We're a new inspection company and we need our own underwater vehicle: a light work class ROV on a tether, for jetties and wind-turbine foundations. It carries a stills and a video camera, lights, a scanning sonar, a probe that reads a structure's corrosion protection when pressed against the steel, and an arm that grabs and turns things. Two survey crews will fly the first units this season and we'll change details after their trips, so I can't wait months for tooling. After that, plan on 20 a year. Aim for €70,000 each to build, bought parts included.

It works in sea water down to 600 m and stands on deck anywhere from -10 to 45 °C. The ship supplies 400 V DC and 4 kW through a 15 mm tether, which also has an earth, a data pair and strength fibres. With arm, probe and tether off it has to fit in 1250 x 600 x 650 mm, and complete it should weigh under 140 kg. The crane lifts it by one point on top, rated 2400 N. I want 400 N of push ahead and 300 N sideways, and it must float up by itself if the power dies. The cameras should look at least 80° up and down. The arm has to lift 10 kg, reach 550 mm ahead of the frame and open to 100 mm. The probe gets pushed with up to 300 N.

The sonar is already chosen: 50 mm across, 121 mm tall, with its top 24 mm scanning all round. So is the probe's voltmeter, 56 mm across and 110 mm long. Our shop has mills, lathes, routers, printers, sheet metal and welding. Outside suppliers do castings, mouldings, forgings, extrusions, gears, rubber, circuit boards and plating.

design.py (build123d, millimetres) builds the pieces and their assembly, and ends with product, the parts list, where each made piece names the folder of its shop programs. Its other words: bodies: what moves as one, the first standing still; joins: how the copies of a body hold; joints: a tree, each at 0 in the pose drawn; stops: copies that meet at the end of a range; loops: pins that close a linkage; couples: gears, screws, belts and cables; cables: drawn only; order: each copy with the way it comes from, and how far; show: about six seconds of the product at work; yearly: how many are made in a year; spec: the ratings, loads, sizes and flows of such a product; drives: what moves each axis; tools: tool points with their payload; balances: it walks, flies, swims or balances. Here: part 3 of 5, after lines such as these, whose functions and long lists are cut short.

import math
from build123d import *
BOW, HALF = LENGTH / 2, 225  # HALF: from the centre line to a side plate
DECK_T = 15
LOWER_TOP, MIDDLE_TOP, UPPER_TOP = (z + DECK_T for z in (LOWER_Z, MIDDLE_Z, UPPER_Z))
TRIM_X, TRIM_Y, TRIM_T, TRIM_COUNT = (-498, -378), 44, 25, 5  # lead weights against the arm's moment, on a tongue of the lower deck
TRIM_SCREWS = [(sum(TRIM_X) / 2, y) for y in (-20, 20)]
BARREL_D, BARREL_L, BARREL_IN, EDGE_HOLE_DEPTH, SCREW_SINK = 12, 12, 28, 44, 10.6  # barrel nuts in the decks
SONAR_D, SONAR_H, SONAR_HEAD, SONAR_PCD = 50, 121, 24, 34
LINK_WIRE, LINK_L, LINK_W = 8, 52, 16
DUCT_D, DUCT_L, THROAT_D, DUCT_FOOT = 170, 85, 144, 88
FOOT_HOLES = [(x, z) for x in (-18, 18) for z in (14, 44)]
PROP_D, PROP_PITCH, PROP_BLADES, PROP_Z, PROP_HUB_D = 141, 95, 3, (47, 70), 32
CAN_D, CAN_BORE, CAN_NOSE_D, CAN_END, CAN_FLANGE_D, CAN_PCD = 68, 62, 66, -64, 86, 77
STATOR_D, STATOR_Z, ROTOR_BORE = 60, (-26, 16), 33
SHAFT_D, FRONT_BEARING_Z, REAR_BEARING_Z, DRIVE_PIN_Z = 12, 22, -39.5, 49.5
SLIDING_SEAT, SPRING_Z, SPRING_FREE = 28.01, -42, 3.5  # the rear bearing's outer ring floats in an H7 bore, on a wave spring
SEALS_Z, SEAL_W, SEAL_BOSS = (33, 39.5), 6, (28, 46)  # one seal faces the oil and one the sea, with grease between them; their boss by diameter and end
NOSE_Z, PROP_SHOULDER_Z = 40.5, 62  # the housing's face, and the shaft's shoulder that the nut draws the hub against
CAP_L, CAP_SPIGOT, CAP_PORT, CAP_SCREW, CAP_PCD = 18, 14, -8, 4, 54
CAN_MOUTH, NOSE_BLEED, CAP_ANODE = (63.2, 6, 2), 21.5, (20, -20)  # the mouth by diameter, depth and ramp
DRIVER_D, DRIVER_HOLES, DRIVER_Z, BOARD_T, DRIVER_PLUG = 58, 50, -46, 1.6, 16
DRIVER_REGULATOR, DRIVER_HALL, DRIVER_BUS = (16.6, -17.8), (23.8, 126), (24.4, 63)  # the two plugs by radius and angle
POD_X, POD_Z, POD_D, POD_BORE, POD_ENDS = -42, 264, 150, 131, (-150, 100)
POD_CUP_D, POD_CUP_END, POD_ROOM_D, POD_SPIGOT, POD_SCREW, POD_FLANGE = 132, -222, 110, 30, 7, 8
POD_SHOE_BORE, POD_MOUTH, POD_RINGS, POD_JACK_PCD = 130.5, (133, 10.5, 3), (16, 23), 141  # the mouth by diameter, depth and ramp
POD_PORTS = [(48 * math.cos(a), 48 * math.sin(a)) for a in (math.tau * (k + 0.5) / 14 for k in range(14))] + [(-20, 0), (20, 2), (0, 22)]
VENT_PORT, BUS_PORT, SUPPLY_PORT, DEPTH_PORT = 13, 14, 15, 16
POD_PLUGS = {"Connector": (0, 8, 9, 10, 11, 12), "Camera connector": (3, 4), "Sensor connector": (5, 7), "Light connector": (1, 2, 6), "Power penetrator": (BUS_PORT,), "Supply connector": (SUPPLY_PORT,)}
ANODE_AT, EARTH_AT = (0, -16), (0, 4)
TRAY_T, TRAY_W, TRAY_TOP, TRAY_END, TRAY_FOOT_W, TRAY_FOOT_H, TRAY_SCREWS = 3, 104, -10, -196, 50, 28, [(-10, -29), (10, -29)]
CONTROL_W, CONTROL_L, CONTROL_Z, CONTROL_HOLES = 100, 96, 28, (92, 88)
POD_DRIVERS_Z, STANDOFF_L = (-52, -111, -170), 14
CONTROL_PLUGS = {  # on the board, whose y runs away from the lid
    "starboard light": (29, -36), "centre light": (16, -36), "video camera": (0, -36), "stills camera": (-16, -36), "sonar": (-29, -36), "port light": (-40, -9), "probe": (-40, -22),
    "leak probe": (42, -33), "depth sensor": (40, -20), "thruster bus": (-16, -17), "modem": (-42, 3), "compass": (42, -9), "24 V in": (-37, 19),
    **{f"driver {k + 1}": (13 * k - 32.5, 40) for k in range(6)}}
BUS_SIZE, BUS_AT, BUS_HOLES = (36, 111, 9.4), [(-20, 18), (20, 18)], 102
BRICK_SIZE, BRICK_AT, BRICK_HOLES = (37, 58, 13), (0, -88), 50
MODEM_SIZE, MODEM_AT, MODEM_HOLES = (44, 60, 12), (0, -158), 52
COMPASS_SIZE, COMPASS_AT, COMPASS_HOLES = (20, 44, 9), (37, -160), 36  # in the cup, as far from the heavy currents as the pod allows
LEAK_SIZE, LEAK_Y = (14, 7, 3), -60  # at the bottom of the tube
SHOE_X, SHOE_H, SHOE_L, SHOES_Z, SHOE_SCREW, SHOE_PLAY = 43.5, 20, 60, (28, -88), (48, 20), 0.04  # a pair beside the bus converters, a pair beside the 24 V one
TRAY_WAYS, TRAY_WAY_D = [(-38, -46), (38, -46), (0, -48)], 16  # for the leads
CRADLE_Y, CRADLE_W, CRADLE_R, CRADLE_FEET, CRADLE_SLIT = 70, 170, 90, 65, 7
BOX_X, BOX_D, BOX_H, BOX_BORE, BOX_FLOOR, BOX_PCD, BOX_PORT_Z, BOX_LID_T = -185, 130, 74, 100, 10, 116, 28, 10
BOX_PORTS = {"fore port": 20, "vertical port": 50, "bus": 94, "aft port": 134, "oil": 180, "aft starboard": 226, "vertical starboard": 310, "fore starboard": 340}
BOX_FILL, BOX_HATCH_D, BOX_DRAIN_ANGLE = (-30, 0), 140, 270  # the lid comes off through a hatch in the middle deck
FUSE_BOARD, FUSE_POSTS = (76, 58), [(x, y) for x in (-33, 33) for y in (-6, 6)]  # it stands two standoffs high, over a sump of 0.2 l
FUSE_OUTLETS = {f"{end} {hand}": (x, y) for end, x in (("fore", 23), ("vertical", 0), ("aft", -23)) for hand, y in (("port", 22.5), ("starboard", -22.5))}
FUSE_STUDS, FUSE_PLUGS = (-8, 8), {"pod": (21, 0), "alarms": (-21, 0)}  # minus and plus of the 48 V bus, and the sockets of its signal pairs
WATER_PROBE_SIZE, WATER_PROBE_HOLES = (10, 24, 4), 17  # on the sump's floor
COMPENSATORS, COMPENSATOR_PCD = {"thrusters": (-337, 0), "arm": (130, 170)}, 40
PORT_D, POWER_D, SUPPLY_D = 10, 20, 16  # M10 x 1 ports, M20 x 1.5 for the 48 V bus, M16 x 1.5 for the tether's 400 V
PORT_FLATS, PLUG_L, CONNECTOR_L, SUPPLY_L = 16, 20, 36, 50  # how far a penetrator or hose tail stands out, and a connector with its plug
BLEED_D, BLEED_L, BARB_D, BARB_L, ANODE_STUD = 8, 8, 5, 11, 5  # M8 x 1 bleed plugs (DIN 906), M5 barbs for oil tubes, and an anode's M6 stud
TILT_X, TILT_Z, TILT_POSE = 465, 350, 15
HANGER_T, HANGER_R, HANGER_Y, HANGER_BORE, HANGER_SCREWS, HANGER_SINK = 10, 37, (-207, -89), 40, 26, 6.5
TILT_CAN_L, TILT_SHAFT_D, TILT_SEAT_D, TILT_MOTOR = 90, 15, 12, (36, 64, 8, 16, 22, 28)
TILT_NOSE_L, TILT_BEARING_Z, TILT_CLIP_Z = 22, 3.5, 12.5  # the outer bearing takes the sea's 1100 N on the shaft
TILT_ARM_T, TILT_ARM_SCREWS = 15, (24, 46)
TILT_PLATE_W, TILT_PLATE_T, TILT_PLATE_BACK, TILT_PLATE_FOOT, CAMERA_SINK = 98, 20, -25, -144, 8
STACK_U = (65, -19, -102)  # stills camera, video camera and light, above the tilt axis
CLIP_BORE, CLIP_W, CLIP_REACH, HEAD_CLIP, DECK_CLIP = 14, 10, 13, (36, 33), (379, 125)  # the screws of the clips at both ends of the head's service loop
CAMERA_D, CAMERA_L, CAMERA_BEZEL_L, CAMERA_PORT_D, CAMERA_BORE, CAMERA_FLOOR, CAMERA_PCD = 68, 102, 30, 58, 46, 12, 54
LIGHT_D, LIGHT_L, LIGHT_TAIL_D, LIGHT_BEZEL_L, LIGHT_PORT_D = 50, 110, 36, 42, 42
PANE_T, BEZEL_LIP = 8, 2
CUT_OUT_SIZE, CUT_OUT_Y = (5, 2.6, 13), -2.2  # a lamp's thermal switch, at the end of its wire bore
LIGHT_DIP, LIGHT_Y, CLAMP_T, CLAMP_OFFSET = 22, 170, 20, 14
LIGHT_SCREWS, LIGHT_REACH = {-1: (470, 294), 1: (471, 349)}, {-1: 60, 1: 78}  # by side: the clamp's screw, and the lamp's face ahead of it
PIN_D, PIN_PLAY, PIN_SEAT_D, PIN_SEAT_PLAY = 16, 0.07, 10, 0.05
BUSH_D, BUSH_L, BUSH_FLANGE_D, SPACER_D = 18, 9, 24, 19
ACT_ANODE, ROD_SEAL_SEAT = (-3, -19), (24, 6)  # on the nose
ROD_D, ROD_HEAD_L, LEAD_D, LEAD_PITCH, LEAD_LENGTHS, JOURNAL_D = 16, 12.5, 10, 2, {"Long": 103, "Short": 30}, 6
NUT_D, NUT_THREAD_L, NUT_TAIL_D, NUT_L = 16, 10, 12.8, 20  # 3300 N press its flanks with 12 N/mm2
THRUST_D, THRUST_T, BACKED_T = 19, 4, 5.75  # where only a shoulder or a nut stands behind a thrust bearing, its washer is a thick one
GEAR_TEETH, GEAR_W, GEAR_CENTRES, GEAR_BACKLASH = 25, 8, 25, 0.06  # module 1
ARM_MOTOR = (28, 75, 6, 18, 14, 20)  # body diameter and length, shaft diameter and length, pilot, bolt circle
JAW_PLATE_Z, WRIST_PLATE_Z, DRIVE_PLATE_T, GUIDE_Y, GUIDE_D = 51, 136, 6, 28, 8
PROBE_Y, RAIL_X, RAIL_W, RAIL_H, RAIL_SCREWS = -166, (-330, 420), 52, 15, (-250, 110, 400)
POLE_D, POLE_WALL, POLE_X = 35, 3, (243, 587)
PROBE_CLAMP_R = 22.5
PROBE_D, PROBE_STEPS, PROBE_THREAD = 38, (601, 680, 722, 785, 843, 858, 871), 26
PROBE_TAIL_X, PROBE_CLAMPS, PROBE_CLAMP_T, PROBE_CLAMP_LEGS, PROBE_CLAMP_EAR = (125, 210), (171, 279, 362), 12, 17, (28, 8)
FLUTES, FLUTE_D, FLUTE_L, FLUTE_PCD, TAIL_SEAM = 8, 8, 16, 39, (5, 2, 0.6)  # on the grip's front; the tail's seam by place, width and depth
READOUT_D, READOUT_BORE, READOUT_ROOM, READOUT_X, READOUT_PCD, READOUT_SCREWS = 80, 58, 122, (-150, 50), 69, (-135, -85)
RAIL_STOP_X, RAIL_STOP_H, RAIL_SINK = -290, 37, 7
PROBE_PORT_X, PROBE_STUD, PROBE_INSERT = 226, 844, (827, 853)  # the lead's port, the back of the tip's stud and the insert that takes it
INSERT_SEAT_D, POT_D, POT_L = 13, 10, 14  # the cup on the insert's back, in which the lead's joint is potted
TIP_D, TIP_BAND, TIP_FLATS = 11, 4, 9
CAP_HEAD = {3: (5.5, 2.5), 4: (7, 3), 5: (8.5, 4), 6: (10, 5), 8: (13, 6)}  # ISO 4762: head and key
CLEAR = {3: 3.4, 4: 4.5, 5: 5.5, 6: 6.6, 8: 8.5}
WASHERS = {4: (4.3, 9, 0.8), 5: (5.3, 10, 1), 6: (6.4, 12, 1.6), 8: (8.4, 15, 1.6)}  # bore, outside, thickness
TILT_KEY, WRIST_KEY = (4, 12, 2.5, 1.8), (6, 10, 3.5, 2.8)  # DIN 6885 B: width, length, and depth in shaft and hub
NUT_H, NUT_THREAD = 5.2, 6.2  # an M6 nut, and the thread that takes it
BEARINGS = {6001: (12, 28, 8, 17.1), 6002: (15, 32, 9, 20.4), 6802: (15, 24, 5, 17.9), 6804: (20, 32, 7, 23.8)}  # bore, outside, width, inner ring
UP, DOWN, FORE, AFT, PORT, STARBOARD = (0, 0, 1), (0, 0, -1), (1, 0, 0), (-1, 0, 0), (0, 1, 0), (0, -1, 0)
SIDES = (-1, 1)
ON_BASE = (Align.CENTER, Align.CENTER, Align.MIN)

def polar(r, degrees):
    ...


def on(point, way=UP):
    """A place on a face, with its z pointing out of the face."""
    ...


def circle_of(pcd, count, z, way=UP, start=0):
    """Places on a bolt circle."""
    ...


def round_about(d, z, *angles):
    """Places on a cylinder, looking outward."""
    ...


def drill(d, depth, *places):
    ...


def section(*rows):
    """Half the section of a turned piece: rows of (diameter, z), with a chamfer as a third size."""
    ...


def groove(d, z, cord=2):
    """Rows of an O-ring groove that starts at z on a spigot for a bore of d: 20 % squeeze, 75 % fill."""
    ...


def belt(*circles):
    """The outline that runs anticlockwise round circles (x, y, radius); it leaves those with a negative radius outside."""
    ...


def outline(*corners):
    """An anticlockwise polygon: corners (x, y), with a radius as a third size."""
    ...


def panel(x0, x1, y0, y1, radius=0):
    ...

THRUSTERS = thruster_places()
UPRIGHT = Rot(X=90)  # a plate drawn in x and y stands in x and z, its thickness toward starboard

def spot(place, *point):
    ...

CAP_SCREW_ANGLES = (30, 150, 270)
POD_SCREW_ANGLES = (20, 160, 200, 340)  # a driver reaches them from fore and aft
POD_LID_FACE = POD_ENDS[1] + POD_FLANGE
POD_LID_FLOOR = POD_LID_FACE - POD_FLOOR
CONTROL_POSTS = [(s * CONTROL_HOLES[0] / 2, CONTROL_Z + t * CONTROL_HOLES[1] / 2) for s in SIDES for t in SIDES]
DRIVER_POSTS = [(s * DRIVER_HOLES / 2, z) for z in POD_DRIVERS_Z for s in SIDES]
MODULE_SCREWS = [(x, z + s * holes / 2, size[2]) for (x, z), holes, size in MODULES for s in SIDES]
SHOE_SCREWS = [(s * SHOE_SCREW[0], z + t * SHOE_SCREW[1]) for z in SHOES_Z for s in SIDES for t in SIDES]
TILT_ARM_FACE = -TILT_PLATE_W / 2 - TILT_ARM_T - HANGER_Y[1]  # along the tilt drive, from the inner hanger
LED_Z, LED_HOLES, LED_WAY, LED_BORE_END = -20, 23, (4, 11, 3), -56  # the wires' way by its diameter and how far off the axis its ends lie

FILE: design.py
# ================================================================ probe
def rail_profile():
    """Across (x) and up (y): a bar with two grooves in each side."""
    w = RAIL_W / 2
    side = [(w, 0), *[p for z in (3, 9) for p in ((w, z), (w - 2, z), (w - 2, z + 3), (w, z + 3))], (w, RAIL_H)]
    return side + [(-x, y) for x, y in side[::-1]]


def make_probe_rail():
    with BuildPart() as rail:
        extrude(Plane.YZ.offset(RAIL_X[0]) * outline(*rail_profile()), RAIL_X[1] - RAIL_X[0])
        drill(6, RAIL_H, *[on((x, 0, RAIL_H)) for x in RAIL_SCREWS])
        for x, y, size in rail_fixings():
            drill(CLEAR[size], RAIL_H, on((x, y, 0), DOWN))
            drill(CAP_HEAD[size][0] + 1, RAIL_SINK, on((x, y, 0), DOWN))
    return rail.part


def rail_fixings():
    return [(x, s * PROBE_CLAMP_LEGS, 4) for x in PROBE_CLAMPS for s in SIDES] + [(x, 0, 5) for x in READOUT_SCREWS] + [(RAIL_STOP_X, s * 14, 4) for s in SIDES]


def make_rail_stop():
    with BuildPart() as stop:
        extrude(outline((-RAIL_W / 2, 0), (RAIL_W / 2, 0), (RAIL_W / 2, RAIL_STOP_H, 4), (-RAIL_W / 2, RAIL_STOP_H, 4)), PROBE_CLAMP_T)
        drill(4, 14, *[on((s * 14, 0, PROBE_CLAMP_T / 2), STARBOARD) for s in SIDES])
    return stop.part


def make_probe_clamp():
    """A slit collar that stands on the rail; origin on the pole's axis."""
    r, (ear, top), t = PROBE_CLAMP_R, PROBE_CLAMP_EAR, PROBE_CLAMP_T
    with BuildPart() as clamp:
        with BuildSketch():
            add(belt((-r, -r, 0), (ear + 5, -r, 0), (ear + 5, top, 0), (math.sqrt((r + 2.5) ** 2 - (top + 2.5) ** 2), top + 2.5, -2.5), (0, 0, r - 0.001)))
            Circle(POLE_D / 2, mode=Mode.SUBTRACT)
            add(panel(0, ear + 9, -2.2, 2.2), mode=Mode.SUBTRACT)
        extrude(amount=t)
        drill(4, 10, *[on((s * PROBE_CLAMP_LEGS, -r, t / 2), STARBOARD) for s in SIDES])
        drill(CLEAR[4], top, on((ear, top, t / 2), PORT))
        drill(4, r, on((ear, 0, t / 2), PORT))
    return clamp.part


POLE_BORE, POLE_SPIGOT = POLE_D - 2 * POLE_WALL, 24


def make_probe_pole():
    with BuildPart() as pole:
        revolve(section((POLE_BORE, POLE_X[0]), (POLE_D, POLE_X[0]), (POLE_D, POLE_X[1]), (POLE_BORE, POLE_X[1])), Axis.Z)
        drill(5, POLE_WALL + 1, *round_about(POLE_D, POLE_X[0] + 12, 90), *round_about(POLE_D, POLE_X[1] - 12, 90))
    return pole.part


def probe_stud(z, way):
    """Rows of an M26 x 1.5 stud that stands on a shoulder at z, from the shoulder out."""
    return (23.5, z), (23.5, z + 3 * way), (PROBE_THREAD, z + 3 * way, 0.8), (PROBE_THREAD, z + 16 * way, 1)


def make_probe_body():
    (collar, end, *_), start = PROBE_STEPS, POLE_X[1]
    with BuildPart() as body:
        revolve(section((16, start - POLE_SPIGOT), (POLE_BORE - 0.3, start - POLE_SPIGOT, 1), (POLE_BORE - 0.3, start), (PROBE_D + 3, start, 2), (PROBE_D + 3, collar, 1), (PROBE_D, collar), (PROBE_D, end),
                        *probe_stud(end, 1), (16, end + 16)), Axis.Z)
    return body.part


def make_probe_sleeve():
    """Floods through its side holes, round the reference electrodes."""
    _, start, step, end, *_ = PROBE_STEPS
    with BuildPart() as sleeve:
        revolve(section((PROBE_THREAD, start), (PROBE_D + 2, start, 0.8), (PROBE_D + 2, step), (PROBE_D + 5, step, 1), (PROBE_D + 5, end, 1.5), (PROBE_THREAD, end), (PROBE_THREAD, end - 21), (24.5, end - 21),
                        (24.5, start + 21), (PROBE_THREAD, start + 21)), Axis.Z)
        drill(6, 11, *round_about(PROBE_D + 5, step + 12, 0, 60), *round_about(PROBE_D + 5, step + 28, 0, 60))
    return sleeve.part


def make_probe_nose():
    (start, cone, end), (back, front), seat = PROBE_STEPS[3:6], PROBE_INSERT, INSERT_SEAT_D
    with BuildPart() as nose:
        revolve(section((seat + 1, start - 16), *probe_stud(start, -1)[::-1], (PROBE_D, start), (PROBE_D, cone), (12, end), (6.5, end), (6.5, front + 1.75), (seat - 0.2, front + 0.6), (seat - 0.2, front),
                        (seat, front), (seat, back - POT_L), (seat + 1, back - POT_L)), Axis.Z)
    return nose.part


def make_probe_tip():
    seat, tip = PROBE_STEPS[5:]
    with BuildPart() as point:
        revolve(section((0, PROBE_STUD), (6, PROBE_STUD, 0.4), (6, seat - 2), (4.6, seat - 2), (4.6, seat), (TIP_D, seat), (TIP_D, seat + TIP_BAND), (1, tip), (0, tip)), Axis.Z)
        with Locations(*[(s * (TIP_FLATS + TIP_D) / 2, 0, seat) for s in SIDES]):
            Box(TIP_D, TIP_D, tip - seat, align=ON_BASE, mode=Mode.SUBTRACT)  # flats for a spanner
    return point.part


def make_probe_insert():
    """Pressed into the nose, it keeps the lead when the tip is changed. The potting bonds to its cup all round the lug."""
    (back, front), d = PROBE_INSERT, INSERT_SEAT_D + 0.08
    with BuildPart() as insert:
        revolve(section((0, back), (POT_D, back), (POT_D, back - POT_L), (d, back - POT_L, 0.3), (d, front, 0.6), (0, front)), Axis.Z)
        drill(6, 11, on((0, 0, front)))
        drill(3, 8.5, on((0, 0, back), DOWN))
    return insert.part


def make_probe_tail():
    start, end, d, (z, width, depth) = PROBE_TAIL_X[1], POLE_X[0], PROBE_D - 3.2, TAIL_SEAM
    seam = (d, start + z), (d - 2 * depth, start + z), (d - 2 * depth, start + z + width), (d, start + z + width)
    with BuildPart() as tail:
        revolve(section((0, start - 16), *probe_stud(start, -1)[::-1], (d, start, 1), *seam, (d, end, 0.5), (POLE_BORE - 0.3, end), (POLE_BORE - 0.3, end + POLE_SPIGOT, 1), (12, end + POLE_SPIGOT),
                        (12, start + 8), (0, start + 8)), Axis.Z)
        drill(PORT_D, 14, *round_about(d, PROBE_PORT_X, 270))
    return tail.part


def make_probe_grip():
    start, end = PROBE_TAIL_X
    ribs = [row for z in (start + 8, start + 18, start + 28, end - 28) for row in ((POLE_D, z), (POLE_D - 4, z), (POLE_D - 4, z + 4), (POLE_D, z + 4))]
    with BuildPart() as grip:
        revolve(section((0, start), (POLE_D, start, 3), *ribs, (POLE_D, end, 1), (PROBE_THREAD, end), (PROBE_THREAD, end - 21), (0, end - 21)), Axis.Z)
        drill(FLUTE_D, FLUTE_L, *circle_of(FLUTE_PCD, FLUTES, end))
    return grip.part


def make_readout_housing():
    start, end = READOUT_X
    with BuildPart() as housing:
        revolve(section((0, start), (READOUT_D, start, 6), (READOUT_D, end, 0.5), (READOUT_BORE, end, 0.8), (READOUT_BORE, end - READOUT_ROOM), (0, end - READOUT_ROOM)), Axis.Z)
        drill(4, 12, *circle_of(READOUT_PCD, 4, end, start=45))
        drill(5, 14, *[place for x in READOUT_SCREWS for place in round_about(READOUT_D, x, 270)])
    return housing.part


READOUT_PORTS, READOUT_LID_T, READOUT_SPIGOT = [(-12, -8), (12, 8)], 12, 9


def make_readout_lid():
    with BuildPart() as lid:
        revolve(section((0, -READOUT_SPIGOT), (READOUT_BORE - 0.1, -READOUT_SPIGOT, 0.8), *groove(READOUT_BORE, -6), (READOUT_BORE - 0.1, 0), (READOUT_D, 0), (READOUT_D, READOUT_LID_T, 1.5), (0, READOUT_LID_T)), Axis.Z)
        drill(CLEAR[4], READOUT_LID_T, *circle_of(READOUT_PCD, 4, READOUT_LID_T, start=45))
        drill(PORT_D, READOUT_LID_T + READOUT_SPIGOT, *[on((x, y, READOUT_LID_T)) for x, y in READOUT_PORTS])
    return lid.part


# ================================================================ bought parts
def turned(*rows):
    with BuildPart() as part:
        revolve(section(*rows), Axis.Z)
    return part.part


def ring(bore, outside, length):
    return turned((bore, 0), (outside, 0), (outside, length), (bore, length))


def hexagon(flats, z, height, mode=Mode.ADD):
    extrude(Plane.XY.offset(z) * outline(*[polar(flats / math.sqrt(3), 60 * k) for k in range(6)]), height, mode=mode)


def make_cap_screw(d, length):
    head, key = CAP_HEAD[d]
    with BuildPart() as screw:
        revolve(section((0, -length), (d, -length, d / 10), (d, 0), (head, 0), (head, d, d / 10), (0, d)), Axis.Z)
        hexagon(key, d, -0.55 * d, Mode.SUBTRACT)
    return screw.part


def make_button_screw(d, length):
    with BuildPart() as screw:
        revolve(section((0, -length), (d, -length, d / 10), (d, 0), (0, 0)), Axis.Z)
        revolve(Plane.XZ * outline((0, 0), (0.875 * d, 0), (0.875 * d, 0.55 * d, 0.5 * d), (0, 0.55 * d)), Axis.Z)
        hexagon(CAP_HEAD[d][1] - 1, 0.55 * d, -0.33 * d, Mode.SUBTRACT)
    return screw.part


def make_set_screw(d, length):
    with BuildPart() as screw:
        revolve(section((0, -length), (d, -length, d / 8), (d, 0), (0, 0)), Axis.Z)
        hexagon(d / 2, 0, -0.4 * length, Mode.SUBTRACT)
    return screw.part


def make_nut(d, flats, height, collar=0):
    with BuildPart() as nut:
        hexagon(flats, 0, height)
        Cylinder(0.46 * flats, height + collar, align=ON_BASE)
        drill(d, height + collar, on((0, 0, height + collar)))
    return nut.part


def make_dome_nut():
    with BuildPart() as nut:
        hexagon(13, 0, 6.4)
        revolve(Plane.XZ * outline((0, 6.4), (6.15, 6.4), (6.15, 16, 6), (0, 16)), Axis.Z)
        drill(8, 9.6, on((0, 0, 0), DOWN))
    return nut.part


def make_barrel_nut():
    with BuildPart() as nut:
        Cylinder(BARREL_D / 2, BARREL_L)
        drill(8, BARREL_D, on((0, BARREL_D / 2, 0), PORT))
        with Locations((0, 0, -BARREL_L / 2)):
            Box(1.5, BARREL_D, 3, mode=Mode.SUBTRACT)
    return nut.part


def make_o_ring(bore, cord):
    with BuildPart() as seal:
        Torus((bore + cord) / 2, cord / 2)
    return seal.part


def make_lip_seal(d, outside, width):
    return turned((d + 3, 0), (outside, 0), (outside, width), (outside - 2.4, width), (outside - 2.4, 2), (d + 4, 2), (d + 3.6, width - 0.5), (d, width - 2))


def make_rod_seal():
    """Its lip faces the oil, below z = 0; the wiper on its back faces the sea."""
    d, (outside, depth) = ROD_D, ROD_SEAL_SEAT
    return turned((d, 1.5), (d + 3, 0.5), (d + 3.4, 3), (outside - 2.4, 3), (outside - 2.4, 0), (outside, 0), (outside, depth - 1), (d + 2.4, depth - 1), (d + 1.2, depth), (d, depth), (d + 1, depth - 2))


def make_bearing_ring(number, inner):
    bore, outside, width, split = BEARINGS[number]
    return ring(bore, split, width) if inner else ring(split + 0.1, outside, width)


def make_flanged_bush():
    return turned((PIN_D, 1), (BUSH_FLANGE_D, 1), (BUSH_FLANGE_D, 0), (BUSH_D, 0), (BUSH_D, 1 - BUSH_L), (PIN_D, 1 - BUSH_L))


def make_dowel(d, length):
    return turned((0, 0), (d, 0, d / 10), (d, length, d / 10), (0, length))


def make_key(width, length, *_):
    """Square-ended; it lies on x = 0 and runs up from z = 0."""
    with BuildPart() as key:
        extrude(panel(0, width, -width / 2, width / 2), length)
    return key.part


def make_wave_spring():
    """Three nested turns of four waves, drawn a tenth into the faces that it presses on."""
    t, room = 0.75, REAR_BEARING_Z - SPRING_Z
    rise = (room + 0.2 - t) / 2
    level = lambda angle: room / 2 + rise * math.cos(math.radians(4 * angle))
    strip = lambda angle: Wire.make_polygon([(*polar(r, angle), level(angle) + s * t / 2) for r, s in ((11.75, -1), (13.75, -1), (13.75, 1), (11.75, 1))])
    wave = Solid.make_loft([strip(7.5 * k) for k in range(13)])
    with BuildPart() as spring:
        with PolarLocations(0, 4):
            add(wave)
    return spring.part


def make_circlip(bore, outside, thickness):
    with BuildPart() as clip:
        add(ring(bore, outside, thickness))
        extrude(panel(-outside, 0, -1.5, 1.5), thickness, mode=Mode.SUBTRACT)
    return clip.part


def make_fitting(thread, flats, tail, bore, length=PLUG_L):
    """A hose tail or gland: the thread below z = 0, then a hexagon and a round tail."""
    with BuildPart() as fitting:
        revolve(section((bore, -8), (thread, -8, 0.5), (thread, 0), (tail, 0), (tail, length, 1.5), (bore, length)), Axis.Z)
        hexagon(flats, 0, 6)
        drill(bore, 6, on((0, 0, 6)))
    return fitting.part


def make_closed_fitting(thread, flats, d, length, stud=8):
    """A plug, sensor or anode; or a bulkhead connector, whose pins are moulded into its solid body."""
    with BuildPart() as fitting:
        revolve(section((0, -stud), (thread, -stud, 0.5), (thread, 0), (d, 0), (d, length, 1), (0, length)), Axis.Z)
        hexagon(flats, 0, 5)
    return fitting.part


def make_trim_weight():
    with BuildPart() as weight:
        extrude(panel(*TRIM_X, -TRIM_Y, TRIM_Y, 8), TRIM_T)
        drill(CLEAR[6], TRIM_T, *[on((x, y, TRIM_T)) for x, y in TRIM_SCREWS])
    return weight.part


def make_solder_lug():
    with BuildPart() as lug:
        add(ring(3.2, 6.4, 0.5))
        extrude(panel(2, 3.9, -1.2, 1.2), 0.5)
        extrude(panel(3.4, 3.9, -1.2, 1.2), 6)
    return lug.part


def make_potting():
    """What is poured into the probe insert's cup, over the lug, its screw and the end of the lead."""
    with BuildPart() as potting:
        Cylinder(POT_D / 2 - 0.02, POT_L, align=ON_BASE)
        add(make_solder_lug(), mode=Mode.SUBTRACT)
        drill(CAP_HEAD[3][0], 3.5, on((0, 0, 0), DOWN))
        drill(1.6, POT_L - 6, on((3.6, 0, POT_L)))
    return potting.part

def make_cable_clip():
    """A P-clip; origin under its screw, the loop beside it along y."""
    r = CLIP_BORE / 2 + 1
    with BuildPart() as clip:
        with BuildSketch(Plane.XZ):
            add(panel(-CLIP_W / 2, CLIP_REACH, 0, 2))
            with Locations((CLIP_REACH, r)):
                Circle(r - 0.01)
                Circle(CLIP_BORE / 2, mode=Mode.SUBTRACT)
        extrude(amount=CLIP_W / 2, both=True)
        drill(WASHERS[5][0], 2, on((0, 0, 2)))
    return clip.part


def make_grommet(hole, plate):
    return turned((hole - 2, 1), (hole + 2, 1), (hole + 2, 0), (hole, 0), (hole, -plate), (hole + 0.8, -plate), (hole - 1, -plate - 1.5), (hole - 2, -plate - 1.5))


def make_standoff():
    with BuildPart() as post:
        hexagon(5.5, 0, STANDOFF_L)
        Cylinder(1.5, 5, align=(Align.CENTER, Align.CENTER, Align.MAX))
        drill(3, 8, on((0, 0, STANDOFF_L)))
    return post.part


def make_stator():
    """Laminations with their end windings; the Hall sensors' board lies on the rear one."""
    low, high = STATOR_Z
    return turned((45.6, low - 6.5), (54, low - 6.5), (56.4, low - 4), (56.4, low), (STATOR_D, low), (STATOR_D, high), (56.4, high), (56.4, high + 4.5, 1.3), (45.6, high + 4.5, 1.3), (45.6, high), (43, high), (43, low), (45.6, low))


def make_rotor():
    low, high = STATOR_Z
    return turned((ROTOR_BORE, low - 2), (41.8, low - 2), (41.8, high + 2), (ROTOR_BORE, high + 2))


def make_gear_motor(d, length, shaft, reach, pilot, pcd):
    """The flange is at z = 0, the body below it."""
    with BuildPart() as motor:
        revolve(section((0, -length), (d - 1, -length, 1), (d - 1, -length / 2), (d, -length / 2), (d, 0, 0.4), (pilot - 0.04, 0), (pilot - 0.04, 2), (shaft + 0.1, 2), (shaft + 0.1, -7), (0, -7)), Axis.Z)
        drill(3, 7, *circle_of(pcd, 2, 0, start=90))
    return motor.part


def make_motor_shaft(shaft, reach):
    with BuildPart() as part:
        revolve(section((0, -6.9), (shaft - 0.02, -6.9), (shaft - 0.02, reach, 0.4), (0, reach)), Axis.Z)
        extrude(Plane.XY.offset(reach) * panel(shaft / 2 - 0.51, shaft, -shaft, shaft), -10.5, mode=Mode.SUBTRACT)
    return part.part


SCREW_JOURNAL = GEAR_W + THRUST_T + DRIVE_PLATE_T + BACKED_T


def make_lead_screw(length):
    """z = 0 at the shoulder; the journal carries two thrust bearings, the gear on two flats, and a lock nut. It yields at 12 kN, three times the driver's limit."""
    d, end = JOURNAL_D - 0.02, -SCREW_JOURNAL - NUT_THREAD
    with BuildPart() as screw:
        revolve(section((0, end), (d, end, 0.5), (d, 0), (LEAD_D, 0), (LEAD_D, length, 1), (0, length)), Axis.Z)
        with Locations(*[(s * (d - 0.5), 0, end) for s in SIDES]):
            Box(d, 2 * d, NUT_THREAD + GEAR_W + 0.3, align=ON_BASE, mode=Mode.SUBTRACT)
    return screw.part


def make_screw_nut():
    return turned((LEAD_D + 0.05, 0), (NUT_D, 0), (NUT_D, NUT_THREAD_L), (NUT_TAIL_D, NUT_THREAD_L), (NUT_TAIL_D, NUT_L), (LEAD_D + 0.05, NUT_L))


def make_chain_link():
    r, straight = (LINK_W + LINK_WIRE) / 2, (LINK_L - LINK_W) / 2
    with BuildPart() as link:
        with Locations((-r, 0, 0), (r, 0, 0)):
            Cylinder(LINK_WIRE / 2, 2 * straight)
        for end in SIDES:
            revolve(Plane((r, 0, end * straight)) * Face(Wire.make_circle(LINK_WIRE / 2)), Axis((0, 0, end * straight), (0, -end, 0)), 180)
    return link.part


def make_sonar_body():
    with BuildPart() as sonar:
        Cylinder(SONAR_D / 2, SONAR_H - SONAR_HEAD, align=ON_BASE)
        drill(5, 12, *circle_of(SONAR_PCD, 2, 0, DOWN))
        drill(PORT_D, 10, on((0, 0, 0), DOWN))
    return sonar.part


def make_compensator(d, h):
    with BuildPart() as unit:
        revolve(section((0, 0), (d, 0, 1), (d, 42), (d - 8, 42), (d - 8, h - 12), (d, h - 12), (d, h, 2), (0, h)), Axis.Z)
        drill(6, 17, *circle_of(COMPENSATOR_PCD, 2, 0, DOWN, 90))
        drill(PORT_D, 12, *round_about(d, BOX_PORT_Z, 0))
    return unit.part


def make_module(width, length, height, holes):
    """A converter, modem or sensor, with a screw hole near each end."""
    with BuildPart() as module:
        Box(width, length, height, align=ON_BASE)
        drill(CLEAR[3], height, *circle_of(holes, 2, height, start=90))
    return module.part


def make_block(*size):
    with BuildPart() as block:
        Box(*size, align=ON_BASE)
    return block.part


def make_disc(d, height):
    return turned((0, 0), (d, 0), (d, height), (0, height))


def make_pane(d):
    return turned((0, 0), (d, 0, 0.3), (d, PANE_T, 0.3), (0, PANE_T))


def make_led_module():
    with BuildPart() as led:
        revolve(section((0, 0), (30, 0), (30, 2), (16, 2), (15, 3.5), (0, 3.5)), Axis.Z)
        drill(CLEAR[3], 2, *circle_of(LED_HOLES, 2, 2))
        drill(LED_WAY[0], 2, on((0, LED_WAY[1], 2)))  # the wires come up here to the pads
    return led.part


def make_camera_module():
    """A block camera in a round carrier that fills the bore from the floor up; its narrower lens ends just short of the pane."""
    room = CAMERA_L - CAMERA_FLOOR - BEZEL_LIP - PANE_T
    return turned((30, 0), (CAMERA_BORE - 0.2, 0), (CAMERA_BORE - 0.2, room - 22), (34, room - 22), (34, room - 2), (26, room - 2), (26, room - 4), (0, room - 4), (0, 12), (30, 12))


# ================================================================ putting it together
PLACES, BODIES = {}, {"frame": []}
JOINS, JOINTS, LOOPS, COUPLES, DRIVES, STOPS, CABLES = [], [], [], [], [], [], []
HERE, FLIP = Location(), Rot(X=180)
AHEAD = Location(Plane((0, 0, 0), x_dir=PORT, z_dir=FORE))  # z forward, y up


def lay(d, path, finish):
    """A cable along (body, point) corners, which it rounds with a radius of 3.3 diameters."""
    ways = [(b[1] - a[1]).normalized() for a, b in zip(path, path[1:])]
    through = [[*path[0], ways[0]]]
    for (body, point), (_, following), before, after in zip(path[1:], path[2:], ways, ways[1:]):
        room = min((point - through[-1][1]).length, (following - point).length * (1 if following is path[-1][1] else 0.6))
        reach = min(max(3.3 * d * math.tan(math.radians(before.get_angle(after)) / 2), 3), room)
        through += [[body, point - before * reach, before], [body, point + after * reach, after]]
    through.append([*path[-1], ways[-1]])
    CABLES.append({"d": d, "finish": finish, "through": [a for a, b in zip(through, through[1:]) if (a[1] - b[1]).length > 0.5] + through[-1:]})


class Bench:
    """A unit that is built aside, in its own frame; it keeps the order of its steps."""

    def __init__(self, name, at=HERE, body="frame"):
        self.name, self.at, self.body, self.steps = name, at, body, []

    def point(self, *point):
        return spot(self.at, *point)

    def way(self, way):
        return self.point(*way) - self.point(0, 0, 0)

    def put(self, piece, place=HERE, way=None, body=None, travel=160, along=False, **joins):
        """One copy, which comes from `way` or else along its own z; along: in one step with the last."""
        PLACES.setdefault(piece, []).append(self.at * place)
        name = f"{piece}-{len(PLACES[piece])}"
        BODIES.setdefault(body or self.body, []).append(name)
        JOINS.extend([name, other, how] for how, other in joins.items())
        if along:
            self.steps[-1]["put"].append(name)
        else:
            self.steps.append({"put": [name], "from": self.way(way or spot(place, *UP) - place.position), "travel": travel})
        return name

    def screws(self, d, length, *places, body=None):
        return [self.put(f"Screw M{d}x{length}", place, body=body, travel=length + 2) for place in places]

    def washered(self, d, length, *places):
        """Screws that bear on plastic or over a pin's seat have a washer; places: where the washers lie."""
        for place in places:
            self.put(f"Washer M{d}", place, travel=12)
            self.screws(d, length, place * Pos(Z=WASHERS[d][2]))

    def bearing(self, number, z, way, turning, seat):
        self.put(f"Bearing {number} outer ring", Pos(Z=z), way, press=seat)
        return self.put(f"Bearing {number} inner ring", Pos(Z=z), body=turning, along=True)

    def take(self, unit, way, travel=300):
        self.steps += [{"group": unit.name, "steps": unit.steps}, {"put": ["@" + unit.name], "from": self.way(way), "travel": travel}]

    def joint(self, name, on_body, point=(0, 0, 0), axis=UP, kind="hinge", **more):
        """A joint and the body that it moves have one name."""
        JOINTS.append({"name": name, "type": kind, "on": on_body, "moves": name, "at": self.point(*point), "axis": self.way(axis), **more})

    def wire(self, d, *points, finish="black rubber"):
        """A sheathed lead inside the unit."""
        lay(d, [(self.body, self.point(*point)) for point in points], finish)

    def pair(self, d, *points, across=FORE):
        """A plus and a minus wire side by side."""
        for side, finish in zip(SIDES, ("black plastic", "#c03020 plastic")):
            lay(d, [(self.body, self.point(*point) + self.way(across) * (side * d / 2)) for point in points], finish)

    def plug(self, place, piece="Penetrator", length=PLUG_L):
        """Fits a penetrator or connector; gives its tip and the way that its lead leaves."""
        self.put(piece, place, travel=12)
        return self.body, self.point(*spot(place, 0, 0, length)), self.way(spot(place, *UP) - place.position)


def thruster(name, hand):
    at, prop = THRUSTERS[name], f"{name} propeller"
    unit, motor = Bench(f"{name} thruster", at), Bench(f"{name} motor", at * Rot(Z=90 * hand if "vertical" in name else 0))
    housing = motor.put("Thruster housing")
    front = motor.bearing(6001, FRONT_BEARING_Z, DOWN, prop, housing)
    stator = motor.put("Thruster stator", way=DOWN, glue=housing)
    rotor = Bench(f"{name} rotor", at, prop)
    shaft = rotor.put("Thruster shaft", press=front)
    magnets = rotor.put("Thruster rotor", way=DOWN, glue=shaft)
    rotor.put("Bearing 6001 outer ring", Pos(Z=REAR_BEARING_Z), DOWN, "frame")
    rotor.put("Bearing 6001 inner ring", Pos(Z=REAR_BEARING_Z), along=True, press=shaft)
    motor.take(rotor, DOWN)  # the front bearing's inner ring is backed up through the nose
    back = Bench(f"{name} bearing plate", motor.at)
    back.put("Bearing plate", glue=housing)
    back.put("Wave spring", Pos(Z=SPRING_Z), travel=20)
    posts = circle_of(DRIVER_HOLES, 2, DRIVER_Z + 1, DOWN)
    back.put("Driver board", Pos(Z=DRIVER_Z + 1) * FLIP)
    back.screws(3, 8, *[post * Pos(Z=BOARD_T) for post in posts])
    motor.take(back, DOWN)
    for place in (Pos(Z=SEALS_Z[0] + SEAL_W) * FLIP, Pos(Z=SEALS_Z[1])):
        motor.put("Thruster seal", place, UP, press=housing)
    motor.put("Drive pin", motor.at.inverse() * at * on((-10, 0, DRIVE_PIN_Z), FORE), body=prop, travel=30, press=shaft)
    hose = tail_cap(motor, "Tail cap", CAN_END, "Hose tail")
    for place in (Pos(0, NOSE_BLEED, NOSE_Z - 0.5), round_about(CAN_D - 1, CAN_END + CAP_PORT, 90)[0]):
        motor.put("Bleed plug", place, travel=12)
    motor.put("Anode", on((*CAP_ANODE, CAN_END - CAP_L), DOWN), travel=12)
    motor.wire(3.5, (0, -PLUG_L - CAN_D / 2, CAN_END + CAP_PORT), (0, DRIVER_PLUG, CAN_END + CAP_PORT), (0, DRIVER_PLUG, DRIVER_Z + 1 - BOARD_T))
    motor.wire(4, (0, -DRIVER_HOLES / 2, DRIVER_Z + 1 - BOARD_T), (0, -DRIVER_HOLES / 2, STATOR_Z[0] - 6.5))
    (x, y), face = polar(*DRIVER_HALL), DRIVER_Z + 1 - BOARD_T
    motor.wire(1.5, (x, -y, face), (x, -y, face - 7), (0, -DRIVER_HOLES / 2, face - 7), (0, -DRIVER_HOLES / 2, face))
    unit.put("Duct")
    for x, z in FOOT_HOLES:
        unit.put("Duct insert", on((x, -DUCT_FOOT, z), STARBOARD), press=f"Duct-{len(PLACES['Duct'])}")  # melted in
    unit.take(motor, DOWN)
    for place in circle_of(CAN_PCD, 4, -4, DOWN, 45):
        unit.put("Duct screw", place, travel=20)
    screw = Bench(prop, at, prop)
    screw.put("Hub cone", way=DOWN, travel=20, glue=screw.put("Right propeller" if hand * (-1 if "aft" in name else 1) > 0 else "Left propeller"))
    unit.take(screw, UP, 160)
    unit.put("Propeller washer", Pos(Z=PROP_Z[1]), body=prop)
    unit.put("Propeller nut", Pos(Z=PROP_Z[1] + 2), body=prop)
    unit.joint(prop, "frame")
    DRIVES.append({"joint": prop, "by": [stator, magnets], "rated": 2.3, "peak": 3.5, "speed": 18000})  # at 16 A, and at 25 A for the second that a reversal takes
    return unit, hose


def tail_cap(unit, piece, end, fitting):
    cap = Bench(f"{unit.name} cap", unit.at * Pos(Z=end))
    cap.put(piece)
    cap.put("O-ring 58x2", Pos(Z=9.8))
    lead = cap.plug(round_about(CAN_D, CAP_PORT, 270)[0], fitting)
    unit.take(cap, DOWN)
    unit.screws(3, 8, *round_about(CAN_D, end + CAP_SCREW, *CAP_SCREW_ANGLES))
    return lead


def pod_wiring(stack):
    """From the lid's connectors to the converters, the control board and the six drivers, and between these."""
    inner, board, under = POD_LID_FACE - 8, TRAY_TOP + STANDOFF_L + BOARD_T, TRAY_TOP - TRAY_T - BUS_SIZE[2]
    drivers = [(board + tier * (STANDOFF_L + BOARD_T), z) for z in POD_DRIVERS_Z for tier in (0, 1)]
    (hall_x, hall_y), (bus_x, bus_y), belly = polar(*DRIVER_HALL), polar(*DRIVER_BUS), under - 14

    def into(name, height=26):
        """The last two corners of a lead that comes down into a plug of the control board."""
        x, y = CONTROL_PLUGS[name]
        return (x, height, CONTROL_Z - y), (x, board, CONTROL_Z - y)

    for port, name in enumerate(("starboard light", "centre light", "video camera", "stills camera", "sonar", "port light", "probe"), 1):
        x, y = POD_PORTS[port]
        stack.wire(3, (x, y, inner), (x, y, 82), *[(-43, 24 + y / 3, 80)] * (port > 5), *into(name, max(y, 28 + y / 3)))
    x, y = POD_PORTS[DEPTH_PORT]
    stack.wire(2.5, (x, y, inner), (x, y, 82), (8, y, 74), (8, y, 52), *into("depth sensor", y))
    stack.wire(1.5, (0, LEAK_Y, POD_ENDS[1] - POD_SPIGOT - LEAK_SIZE[2]), (0, LEAK_Y, 63), (31, -52, 63), (53, -29, 63), (59, 0, 63), (54, 20, 62), *into("leak probe", 20))

    # Each motor's lead: its phases to the driver's pads, its encoder to the plug beside them
    for k, ((x, y), (level, z)) in enumerate(zip(POD_PORTS[8:13] + POD_PORTS[:1], drivers)):
        side = math.copysign(1, x + 0.1)
        (way_x, way_z), lane = TRAY_WAYS[side > 0], 3 * (k % 3 - 1)
        through = [(x, y, 60), (way_x + lane, -34, 10), (way_x + lane, -34, way_z)] if y < 0 else [(x, y, 82), (way_x, 32, 56)]
        stack.wire(3, (x, y, inner), *through, (way_x + lane, level + 8, way_z if y < 0 else z + 40), *[(way_x + lane, level + 8, z - 20)] * (z < way_z - 30), (side * 12, level + 2, z - 20))
        if side > 0:
            stack.wire(1.5, (12, level + 2, z - 20), (6, level + 8, z - hall_y), (hall_x, level + 8, z - hall_y), (hall_x, level, z - hall_y))

    # Each driver's own fused outlet: 24 V to its inlet, bus 2 on to its plug
    for k, (level, z) in enumerate(drivers):
        lane, inlet = (-31, -6, 31, 0, -35, 6)[k], z + DRIVER_PLUG
        beside = [(lane, 34, z + 25), (lane, level + 8, z + 25), (0, level + 8, inlet)] if level == board else [(0, 38, inlet)]
        stack.wire(3.2, *into(f"driver {k + 1}", 38)[::-1], *[(lane, 38, z + 45)] * (k > 1), *beside, (0, level, inlet))
        stack.wire(1.5, (0, level + 4, inlet), (4, level + 9, inlet - 8), (bus_x, level + 9, z - bus_y), (bus_x, level, z - bus_y))

    # 400 V to the first bus converter, and on to the second and to the 24 V one; the tether's data pair to the modem; earth to its lug on the lid
    (x, y), (near, far) = POD_PORTS[SUPPLY_PORT], (BUS_AT[0][1] - s * BUS_SIZE[1] / 2 for s in SIDES)
    modem, compass = (TRAY_TOP - TRAY_T - MODEM_SIZE[2], MODEM_AT[1] + 18), (TRAY_TOP - TRAY_T - COMPASS_SIZE[2], COMPASS_AT[1])
    stack.pair(2.5, (x, y, inner), (x, y, 83), (1.5 * x, -8, 82), (1.5 * x, under + 3, 82), (1.5 * x, under + 3, near))
    stack.pair(2.5, (12, under, 60), (12, under - 9, 60), (-12, under - 9, 60), (-12, under, 60), across=UP)
    stack.pair(2, (-25, under, 60), (-25, under - 6, 60), (-25, under - 6, -44), (-25, under + 4, -54), (-25, under + 4, -68), (-BRICK_SIZE[0] / 2, under + 4, -68))
    stack.wire(1.5, (x + 2, y, inner), (x + 2, y, 85), (34, -8, 83), (34, belly, 82), (16, belly, 40), (16, belly, modem[1]), (16, *modem))
    (lug_x, lug_y), z = EARTH_AT, POD_LID_FLOOR - 5.5
    stack.wire(1.8, (x, y, inner), (x, y, z), (lug_x + 3.9, lug_y, z), finish="green and yellow plastic")
    for (x, y), lane in zip(POD_PORTS[3:5], (-10, -16)):  # the cameras' Ethernet
        stack.wire(1.5, (x - 2, y, inner), (x - 2, y, 76), (-57, 15, 50), (-57, 15, lane - 4), (-57, -18, lane - 4), (lane, belly - 4, -30), (lane, belly, modem[1]), (lane, *modem))
    stack.wire(2, *into("modem", 22)[::-1], (-56, 22, 12), (-56, 22, -8), (-57, -18, -8), (-4, belly - 6, -30), (-4, belly, modem[1]), (-4, *modem))  # 12 V and bus 1
    stack.wire(2, *into("compass", 22)[::-1], (56, 22, 22), (56, 22, -8), (57, -18, -8), (48, -41, -16), (27, belly - 4, -40), (27, belly, compass[1] + 12), (COMPASS_AT[0], belly, compass[1]), (COMPASS_AT[0], *compass))

    # 48 V in 10 mm2, from both converters' outlets over the tray to the penetrator, whose two pairs take bus 2 to the thrusters and bring the oil alarm back
    (x, y), way = POD_PORTS[BUS_PORT], TRAY_WAYS[2][1]
    stack.pair(5.4, (x, y, inner), (x, y, 84), (0, -2, 50), (0, -2, way + 6), (0, under - 6, way - 6))
    stack.pair(4, (-12, under, far + 8), (-12, under - 6, far - 2), (0, under - 6, way - 6), (12, under - 6, far - 2), (12, under, far + 8), across=PORT)
    stack.wire(1.5, (x, y + 6, inner), (x, y + 6, 84), (x - 2, 21, 80), (x - 2, 21, 54), *into("thruster bus", 21))

    # The 24 V converter's 20 A in 4 mm2 round the tray's edge to the control board
    face = TRAY_TOP - TRAY_T - BRICK_SIZE[2]
    stack.pair(3.6, (-12, face, -70), (-12, -46, -70), (-42, -42, -32), (-58, -16, -32), (-56, 18, -30), (-44, 38, -12), *into("24 V in", 40), across=UP)


def pod():
    unit = Bench("pod", Location(Plane((POD_X, 0, POD_Z), x_dir=AFT, z_dir=PORT)))
    stack, cup = Bench("board stack", unit.at), Bench("pod cup", unit.at * Pos(Z=POD_ENDS[0]))
    lid = Pos(Z=POD_ENDS[1]) * Rot(Y=180)
    on_tray = lambda x, z, y: Location(Plane((x, TRAY_TOP + y, z), x_dir=FORE, z_dir=PORT))
    under_tray = lambda x, z, y=0: Location(Plane((x, TRAY_TOP - TRAY_T - y, z), x_dir=FORE, z_dir=STARBOARD))
    stack.put("Pod lid", lid)
    cup.put("Pod cup")
    for z in POD_RINGS:
        stack.put("O-ring 126x3", lid * Pos(Z=z + 2))
        cup.put("O-ring 126x3", Pos(Z=z + 2))
    ports = [on((x, y, POD_LID_FACE)) for x, y in POD_PORTS]
    lengths = {BUS_PORT: PLUG_L, SUPPLY_PORT: SUPPLY_L}
    leads = {k: stack.plug(ports[k], piece, lengths.get(k, CONNECTOR_L)) for piece, numbers in POD_PLUGS.items() for k in numbers}
    stack.put("Vent plug", ports[VENT_PORT], travel=12)
    stack.put("Depth sensor", ports[DEPTH_PORT], travel=12)
    stack.put("Anode", on((*ANODE_AT, POD_LID_FACE)), travel=12)
    stack.put("Leak probe", Pos(0, LEAK_Y, POD_ENDS[1] - POD_SPIGOT) * FLIP, travel=12, glue="Pod lid-1")
    earth = Pos(*EARTH_AT, POD_LID_FLOOR) * FLIP
    stack.put("Earth lock washer", earth, travel=12)  # its teeth bite through the anodising
    stack.put("Solder lug", earth * Pos(Z=0.5), travel=12)
    stack.screws(3, 8, earth * Pos(Z=1))
    tray, tier = Bench("tray", unit.at), STANDOFF_L + BOARD_T
    tray.put("Tray")
    for x, z in TRAY_WAYS:
        tray.put(f"Grommet {TRAY_WAY_D}", on_tray(x, z, 0), travel=10, snap="Tray-1")
    for x, z in BUS_AT:
        tray.put("Bus converter", under_tray(x, z))
    tray.screws(3, 16, *[under_tray(*hole) for hole in MODULE_SCREWS[:4]])
    for z in SHOES_Z:
        for side in SIDES:
            tray.put("Heat shoe", Pos(Z=z) * Rot(Y=90 - side * 90), STARBOARD)
    tray.screws(3, 10, *[on_tray(x, z, 0) for x, z in SHOE_SCREWS])
    for x, z in CONTROL_POSTS + DRIVER_POSTS:
        tray.put("Standoff", on_tray(x, z, 0), travel=10)
    tray.put("Control board", on_tray(0, CONTROL_Z, STANDOFF_L))
    tray.screws(3, 8, *[on_tray(x, z, tier) for x, z in CONTROL_POSTS])
    for z in POD_DRIVERS_Z:
        tray.put("Driver board", on_tray(0, z, STANDOFF_L))
    for x, z in DRIVER_POSTS:
        tray.put("Standoff", on_tray(x, z, tier), travel=10)
    for z in POD_DRIVERS_Z:
        tray.put("Driver board", on_tray(0, z, tier + STANDOFF_L))
    tray.screws(3, 8, *[on_tray(x, z, 2 * tier) for x, z in DRIVER_POSTS])
    stack.take(tray, DOWN)
    stack.screws(5, 12, *[on((x, y, POD_LID_FLOOR - TRAY_T), DOWN) for x, y in TRAY_SCREWS])  # in the lid's bare threads, they earth the bare tray
    for piece, at in (("24 V converter", BRICK_AT), ("Tether modem", MODEM_AT), ("Compass", COMPASS_AT)):
        stack.put(piece, under_tray(*at))
    stack.screws(3, 16, *[under_tray(*hole) for hole in MODULE_SCREWS[4:]])
    pod_wiring(stack)
    unit.put("Pod tube")
    for side in SIDES:
        cradle = Bench(f"cradle {side + 2}", Pos(POD_X, side * CRADLE_Y + DECK_T / 2, POD_Z) * UPRIGHT)
        cradle.put("Pod cradle", clamp="Pod tube-1")
        for s in SIDES:
            cradle.put("Barrel nut", Pos(s * CRADLE_FEET, MIDDLE_TOP - POD_Z + 22, DECK_T / 2), travel=20)
        cradle.screws(6, 45, on((18, CRADLE_R + 8, DECK_T / 2), FORE))
        cradle.put("Lock nut M6", on((-18, CRADLE_R + 8, DECK_T / 2), AFT), travel=15)
        unit.take(cradle, (0, 0, side))
    unit.take(cup, DOWN)
    unit.take(stack, UP, 400)
    for z in (POD_ENDS[0] + POD_SCREW, POD_ENDS[1] - POD_SCREW):
        first, *others = round_about(POD_D, z, *POD_SCREW_ANGLES)
        unit.put("Bonding washer", first, travel=12)  # earths the tube to the lid and the cup to the tube
        unit.screws(5, 16, first * Pos(Z=0.6), *others)
    return unit, leads


def junction_box():
    unit = Bench("junction box", Pos(BOX_X, 0, LOWER_TOP))
    unit.put("Junction box")
    hoses = {name: unit.plug(round_about(BOX_D, BOX_PORT_Z, angle)[0], "Power penetrator" if name == "bus" else "Hose tail") for name, angle in BOX_PORTS.items()}
    unit.put("Bleed plug", round_about(BOX_D - 1, BOX_FLOOR + BLEED_D / 2 + 0.5, BOX_DRAIN_ANGLE)[0], travel=12)  # drains the sump
    sump, top = BOX_FLOOR + WATER_PROBE_SIZE[2], BOX_FLOOR + 2 * STANDOFF_L + BOARD_T
    unit.put("Water probe", Pos(Z=BOX_FLOOR))
    unit.screws(3, 10, *circle_of(WATER_PROBE_HOLES, 2, sump, start=90))
    for tier in (0, 1):
        for x, y in FUSE_POSTS:
            unit.put("Standoff", Pos(x, y, BOX_FLOOR + tier * STANDOFF_L), travel=10)
    unit.put("Fuse board", Pos(Z=top - BOARD_T))
    unit.screws(3, 8, *[on((x, y, top)) for x, y in FUSE_POSTS])

    # Every lead comes in under the board and rises beside it, so that water in a hose drops into the sump.
    inlet = lambda name, r: (*polar(r, BOX_PORTS[name]), BOX_PORT_Z)
    rise = lambda beside, at, height: ((*beside, BOX_PORT_Z), (*beside, top + height), (*at, top + height), (*at, top))
    end, side = (size / 2 + 6 for size in FUSE_BOARD)
    for name, (x, y) in FUSE_OUTLETS.items():
        unit.wire(5, inlet(name, BOX_D / 2 + PLUG_L), inlet(name, 45), *rise((x, math.copysign(side, y)), (x, y), 8))
    for x, finish in zip(FUSE_STUDS, ("black plastic", "#c03020 plastic")):
        unit.wire(5.4, inlet("bus", BOX_D / 2 - 8), inlet("bus", 26), (x, 0, BOX_PORT_Z), *rise((math.copysign(end, x), 0), (x, 0), 18), finish=finish)
    unit.wire(2, inlet("bus", BOX_D / 2 - 8), inlet("bus", 42), *rise((end, 13), FUSE_PLUGS["pod"], 12))
    unit.wire(1.5, inlet("oil", BOX_D / 2 + PLUG_L), inlet("oil", 47), *rise((-end, -13), FUSE_PLUGS["alarms"], 12))  # the compensator's level switch
    unit.wire(1.5, (0, 0, sump), (0, 0, sump + 6), (-end, 13, sump + 6), *rise((-end, 13), FUSE_PLUGS["alarms"], 12)[1:])
    return unit, hoses


def close_junction_box(unit):
    """Through the hatch, once the hoses are wired in."""
    lid = Bench("junction lid", Pos(BOX_X, 0, LOWER_TOP + BOX_H))
    lid.put("Junction lid")
    lid.put("O-ring 96x2", Pos(Z=-4.2), DOWN)
    lid.put("Vent plug", Pos(*BOX_FILL, BOX_LID_T), travel=12)  # the oil is pumped in here until it runs clear from each thruster's bleed plugs
    unit.take(lid, UP)
    unit.steps[-1] = {"put": ["@" + lid.name], "path": [(0, 0, 212), (-30, -75, 0), (0, 0, 55), (-370, 0, 0)]}  # in from the stern, over the starboard duct
    for place in circle_of(BOX_PCD, 6, BOX_LID_T, start=15):
        unit.put("Lid screw", lid.at * place, travel=22)


def light(name, at, body="frame", black=False):
    unit, pane = Bench(name, at, body), -BEZEL_LIP - PANE_T
    housing = unit.put("Centre light body" if black else "Light body")
    unit.put("Thermal switch", Pos(0, CUT_OUT_Y, LED_BORE_END) * FLIP, travel=70, glue=housing)  # in the plus wire
    unit.put("LED module", Pos(Z=LED_Z))
    tail, switch = 8 - LIGHT_L, LED_BORE_END - CUT_OUT_SIZE[2]
    onward = lambda x: [(x, LED_WAY[2], LED_BORE_END - 1), (x, LED_WAY[1], LED_Z), (x, LED_WAY[1], LED_Z + 5), (x, 7, LED_Z + 5), (x, 7, LED_Z + 3.5)]
    unit.wire(1.6, (-0.8, 0, tail), *onward(-0.8), finish="black plastic")
    unit.wire(1.6, (0.8, 0, tail), (-1.2, CUT_OUT_Y, switch - 8), (-1.2, CUT_OUT_Y, switch), finish="#c03020 plastic")
    unit.wire(1.6, (1.2, CUT_OUT_Y, switch), (1.2, CUT_OUT_Y, switch - 5), (0.8, 2, switch - 5), *onward(0.8), finish="#c03020 plastic")
    unit.screws(3, 8, *circle_of(LED_HOLES, 2, LED_Z + 2))
    unit.put("O-ring 36x2", Pos(Z=pane - 0.8))
    unit.put("Light pane", Pos(Z=pane))
    unit.put("Centre light bezel" if black else "Light bezel")
    return unit, unit.plug(on((0, 0, -LIGHT_L), DOWN))


def camera(kind, at):
    unit, pane = Bench(f"{kind.lower()} camera", at, "tilt"), -BEZEL_LIP - PANE_T
    body = unit.put(f"{kind} camera body")
    unit.put(f"{kind} camera module", Pos(Z=CAMERA_FLOOR - CAMERA_L), glue=body)
    unit.wire(4, (0, 0, 8 - CAMERA_L), (0, 0, CAMERA_FLOOR - CAMERA_L + 12))
    unit.put("O-ring 52x2", Pos(Z=pane - 0.8))
    unit.put(f"{kind} pane", Pos(Z=pane))
    unit.put(f"{kind} bezel")
    return unit, unit.plug(on((0, 0, -CAMERA_L), DOWN))


def tilt_unit():
    unit = Bench("tilt unit", Location(Plane((TILT_X, HANGER_Y[1], TILT_Z), x_dir=UP, z_dir=PORT)))
    turn = Rot(Z=90 + TILT_POSE)
    housing = unit.put("Tilt housing")
    rings = [unit.bearing(6802, -13, DOWN, "tilt", housing), unit.bearing(6002, TILT_BEARING_Z, UP, "tilt", housing)]
    drive = Bench("tilt drive", unit.at)
    drive.put("Tilt motor plate", Pos(Z=-30))
    motor = [drive.put("Tilt gear motor", Pos(Z=-30), DOWN), drive.put("Tilt motor shaft", Pos(Z=-30) * turn, body="tilt", along=True)]
    drive.screws(3, 10, *circle_of(TILT_MOTOR[5], 2, -25, start=90))
    shaft = drive.put("Tilt shaft", turn, body="tilt", glue=motor[1])
    JOINS.extend([ring, shaft, "press"] for ring in rings)
    drive.put("Set screw M4x6", turn * on((9.49, 0, -19), FORE), body="tilt", travel=10)
    unit.take(drive, DOWN)
    unit.screws(4, 12, *circle_of(52, 2, -30, DOWN))
    unit.put("Tilt circlip", Pos(Z=TILT_CLIP_Z + 0.05), body="tilt")
    unit.steps[-1]["in_place"] = "opened"
    unit.put("Tilt support ring", Pos(Z=TILT_CLIP_Z))
    unit.put("Tilt seal", Pos(Z=TILT_CLIP_Z + 2), press=housing)
    leads = [tail_cap(unit, "Tilt cap", -TILT_CAN_L, "Taper penetrator")]
    unit.wire(3, (0, 7 - CAN_D / 2, CAP_PORT - TILT_CAN_L), (0, -8, CAP_PORT - TILT_CAN_L), (0, 2, -30 - TILT_MOTOR[1]))
    for y, way in zip(HANGER_Y, (DOWN, UP)):
        unit.put("Tilt hanger", unit.at.inverse() * Pos(TILT_X, y + HANGER_T, TILT_Z) * UPRIGHT, way)
        unit.screws(4, 16, *circle_of(CAP_PCD, 4, y - HANGER_Y[1] + HANGER_T * (way == UP), way, 45))
    unit.put("Key", turn * Pos(TILT_SEAT_D / 2 - TILT_KEY[2], 0, TILT_ARM_FACE + TILT_ARM_T - 0.5 - TILT_KEY[1]), spot(turn, *FORE), "tilt", 20)
    head = Bench("tilt head", Pos(TILT_X, 0, TILT_Z) * Rot(Y=TILT_POSE), "tilt")
    face = Pos(X=TILT_PLATE_BACK) * AHEAD
    head.put("Tilt plate", face)
    head.put("Tilt arm", Pos(Y=-TILT_PLATE_W / 2) * UPRIGHT)
    clip = face * Location(Plane((*HEAD_CLIP, 0), x_dir=STARBOARD, z_dir=DOWN))
    head.put("Cable clip", clip, travel=20)
    head.screws(5, 12, clip * Pos(Z=2))
    head.screws(5, 30, *[on((TILT_PLATE_BACK + TILT_PLATE_T / 2 - 2, -TILT_PLATE_W / 2 - TILT_ARM_T, u), STARBOARD) for u in TILT_ARM_SCREWS])
    unit.take(head, UP, 60)
    end = on((0, 0, TILT_ARM_FACE + TILT_ARM_T))
    forward = spot(turn, *FORE)
    unit.put("Large washer M5", end, forward, "tilt", 60)
    unit.screws(5, 12, end * Pos(Z=1.2), body="tilt")
    for kind, u in zip(("Stills", "Video"), STACK_U):
        cam, lead = camera(kind, head.at * face * Pos(0, u, TILT_PLATE_T - CAMERA_SINK + CAMERA_L))
        unit.take(cam, forward)
        unit.screws(5, 20, *[unit.at.inverse() * head.at * face * on((0, u + s * CAMERA_PCD / 2, 0), DOWN) for s in SIDES], body="tilt")
        leads.append(lead)
    lamp, lead = light("centre light", head.at * face * Pos(0, STACK_U[2], LIGHT_L + 2), "tilt", black=True)
    unit.take(lamp, forward)
    unit.put("Set screw M6x20", unit.at.inverse() * head.at * face * on((0, STACK_U[2] - LIGHT_TAIL_D / 2 - 20, TILT_PLATE_T / 2), STARBOARD), body="tilt", travel=30)
    unit.joint("tilt", "frame", range=[-90 - TILT_POSE, 90 - TILT_POSE])
    DRIVES.append({"joint": "tilt", "by": motor, "rated": 6, "peak": 9, "speed": 24})
    return unit, leads + [lead]


def side_light(side):
    x, z = LIGHT_SCREWS[side]
    unit = Bench(f"side light {side + 2}", Pos(x, side * HALF, z) * Rot(Y=LIGHT_DIP) * AHEAD * Rot(Z=90 + side * 90) * Pos(HALF - LIGHT_Y, -CLAMP_OFFSET, 0))
    unit.put("Light clamp", Pos(Z=-CLAMP_T / 2))
    lamp, lead = light(f"side lamp {side + 2}", unit.at * Pos(Z=LIGHT_REACH[side]))
    unit.take(lamp, UP)
    unit.put("Set screw M6x10", on((LIGHT_TAIL_D / 2 + 10, 0, 0), FORE), travel=15)
    return unit, lead


def screw_drive(unit, name, z, length, nut_z, plate, ways, nut_body):
    """A lead screw between two thrust bearings on a plate at z, turned 1:1 by a gear motor beside it."""
    screw, rotor, front, gears = f"{name} screw", f"{name} motor", z + DRIVE_PLATE_T, z - THRUST_T - GEAR_W
    flange = Pos(-GEAR_CENTRES, 0, front) * FLIP
    plate = unit.put(plate, Pos(Z=z))
    unit.put("Journal bush", Pos(Z=z), press=plate)
    for d, x, y in ways:
        unit.put(f"Grommet {d}", Pos(x, y, front), travel=10, snap=plate)
    motor = [unit.put("Arm gear motor", flange, UP), unit.put("Arm motor shaft", flange, body=rotor, along=True)]
    unit.screws(3, 10, *[on((-GEAR_CENTRES, s * ARM_MOTOR[5] / 2, z), DOWN) for s in SIDES])
    unit.put("Backed thrust bearing", Pos(Z=front))
    pair = [unit.put(f"{length} lead screw", Pos(Z=front + BACKED_T), body=screw), unit.put(f"{length} screw nut", Pos(Z=nut_z), body=nut_body, along=True)]
    unit.put("Thrust bearing", Pos(Z=z - THRUST_T), DOWN)
    gear = unit.put("Screw gear", Pos(Z=gears), DOWN, screw, glue=pair[0])  # retaining compound
    pinion = unit.put("Motor gear", Pos(-GEAR_CENTRES, 0, gears), DOWN, rotor, glue=motor[1])
    unit.put("Nut M6", Pos(Z=gears - NUT_H), DOWN, screw)  # set to no end play, and thread-locked
    unit.joint(screw, unit.body, (0, 0, z))
    unit.joint(rotor, unit.body, (-GEAR_CENTRES, 0, z))
    COUPLES.append({"follows": screw, "drive": nut_body, "ratio": -360 / LEAD_PITCH, "between": pair, "unit": True})
    COUPLES.append({"follows": rotor, "drive": screw, "ratio": -1, "between": [pinion, gear]})
    return motor
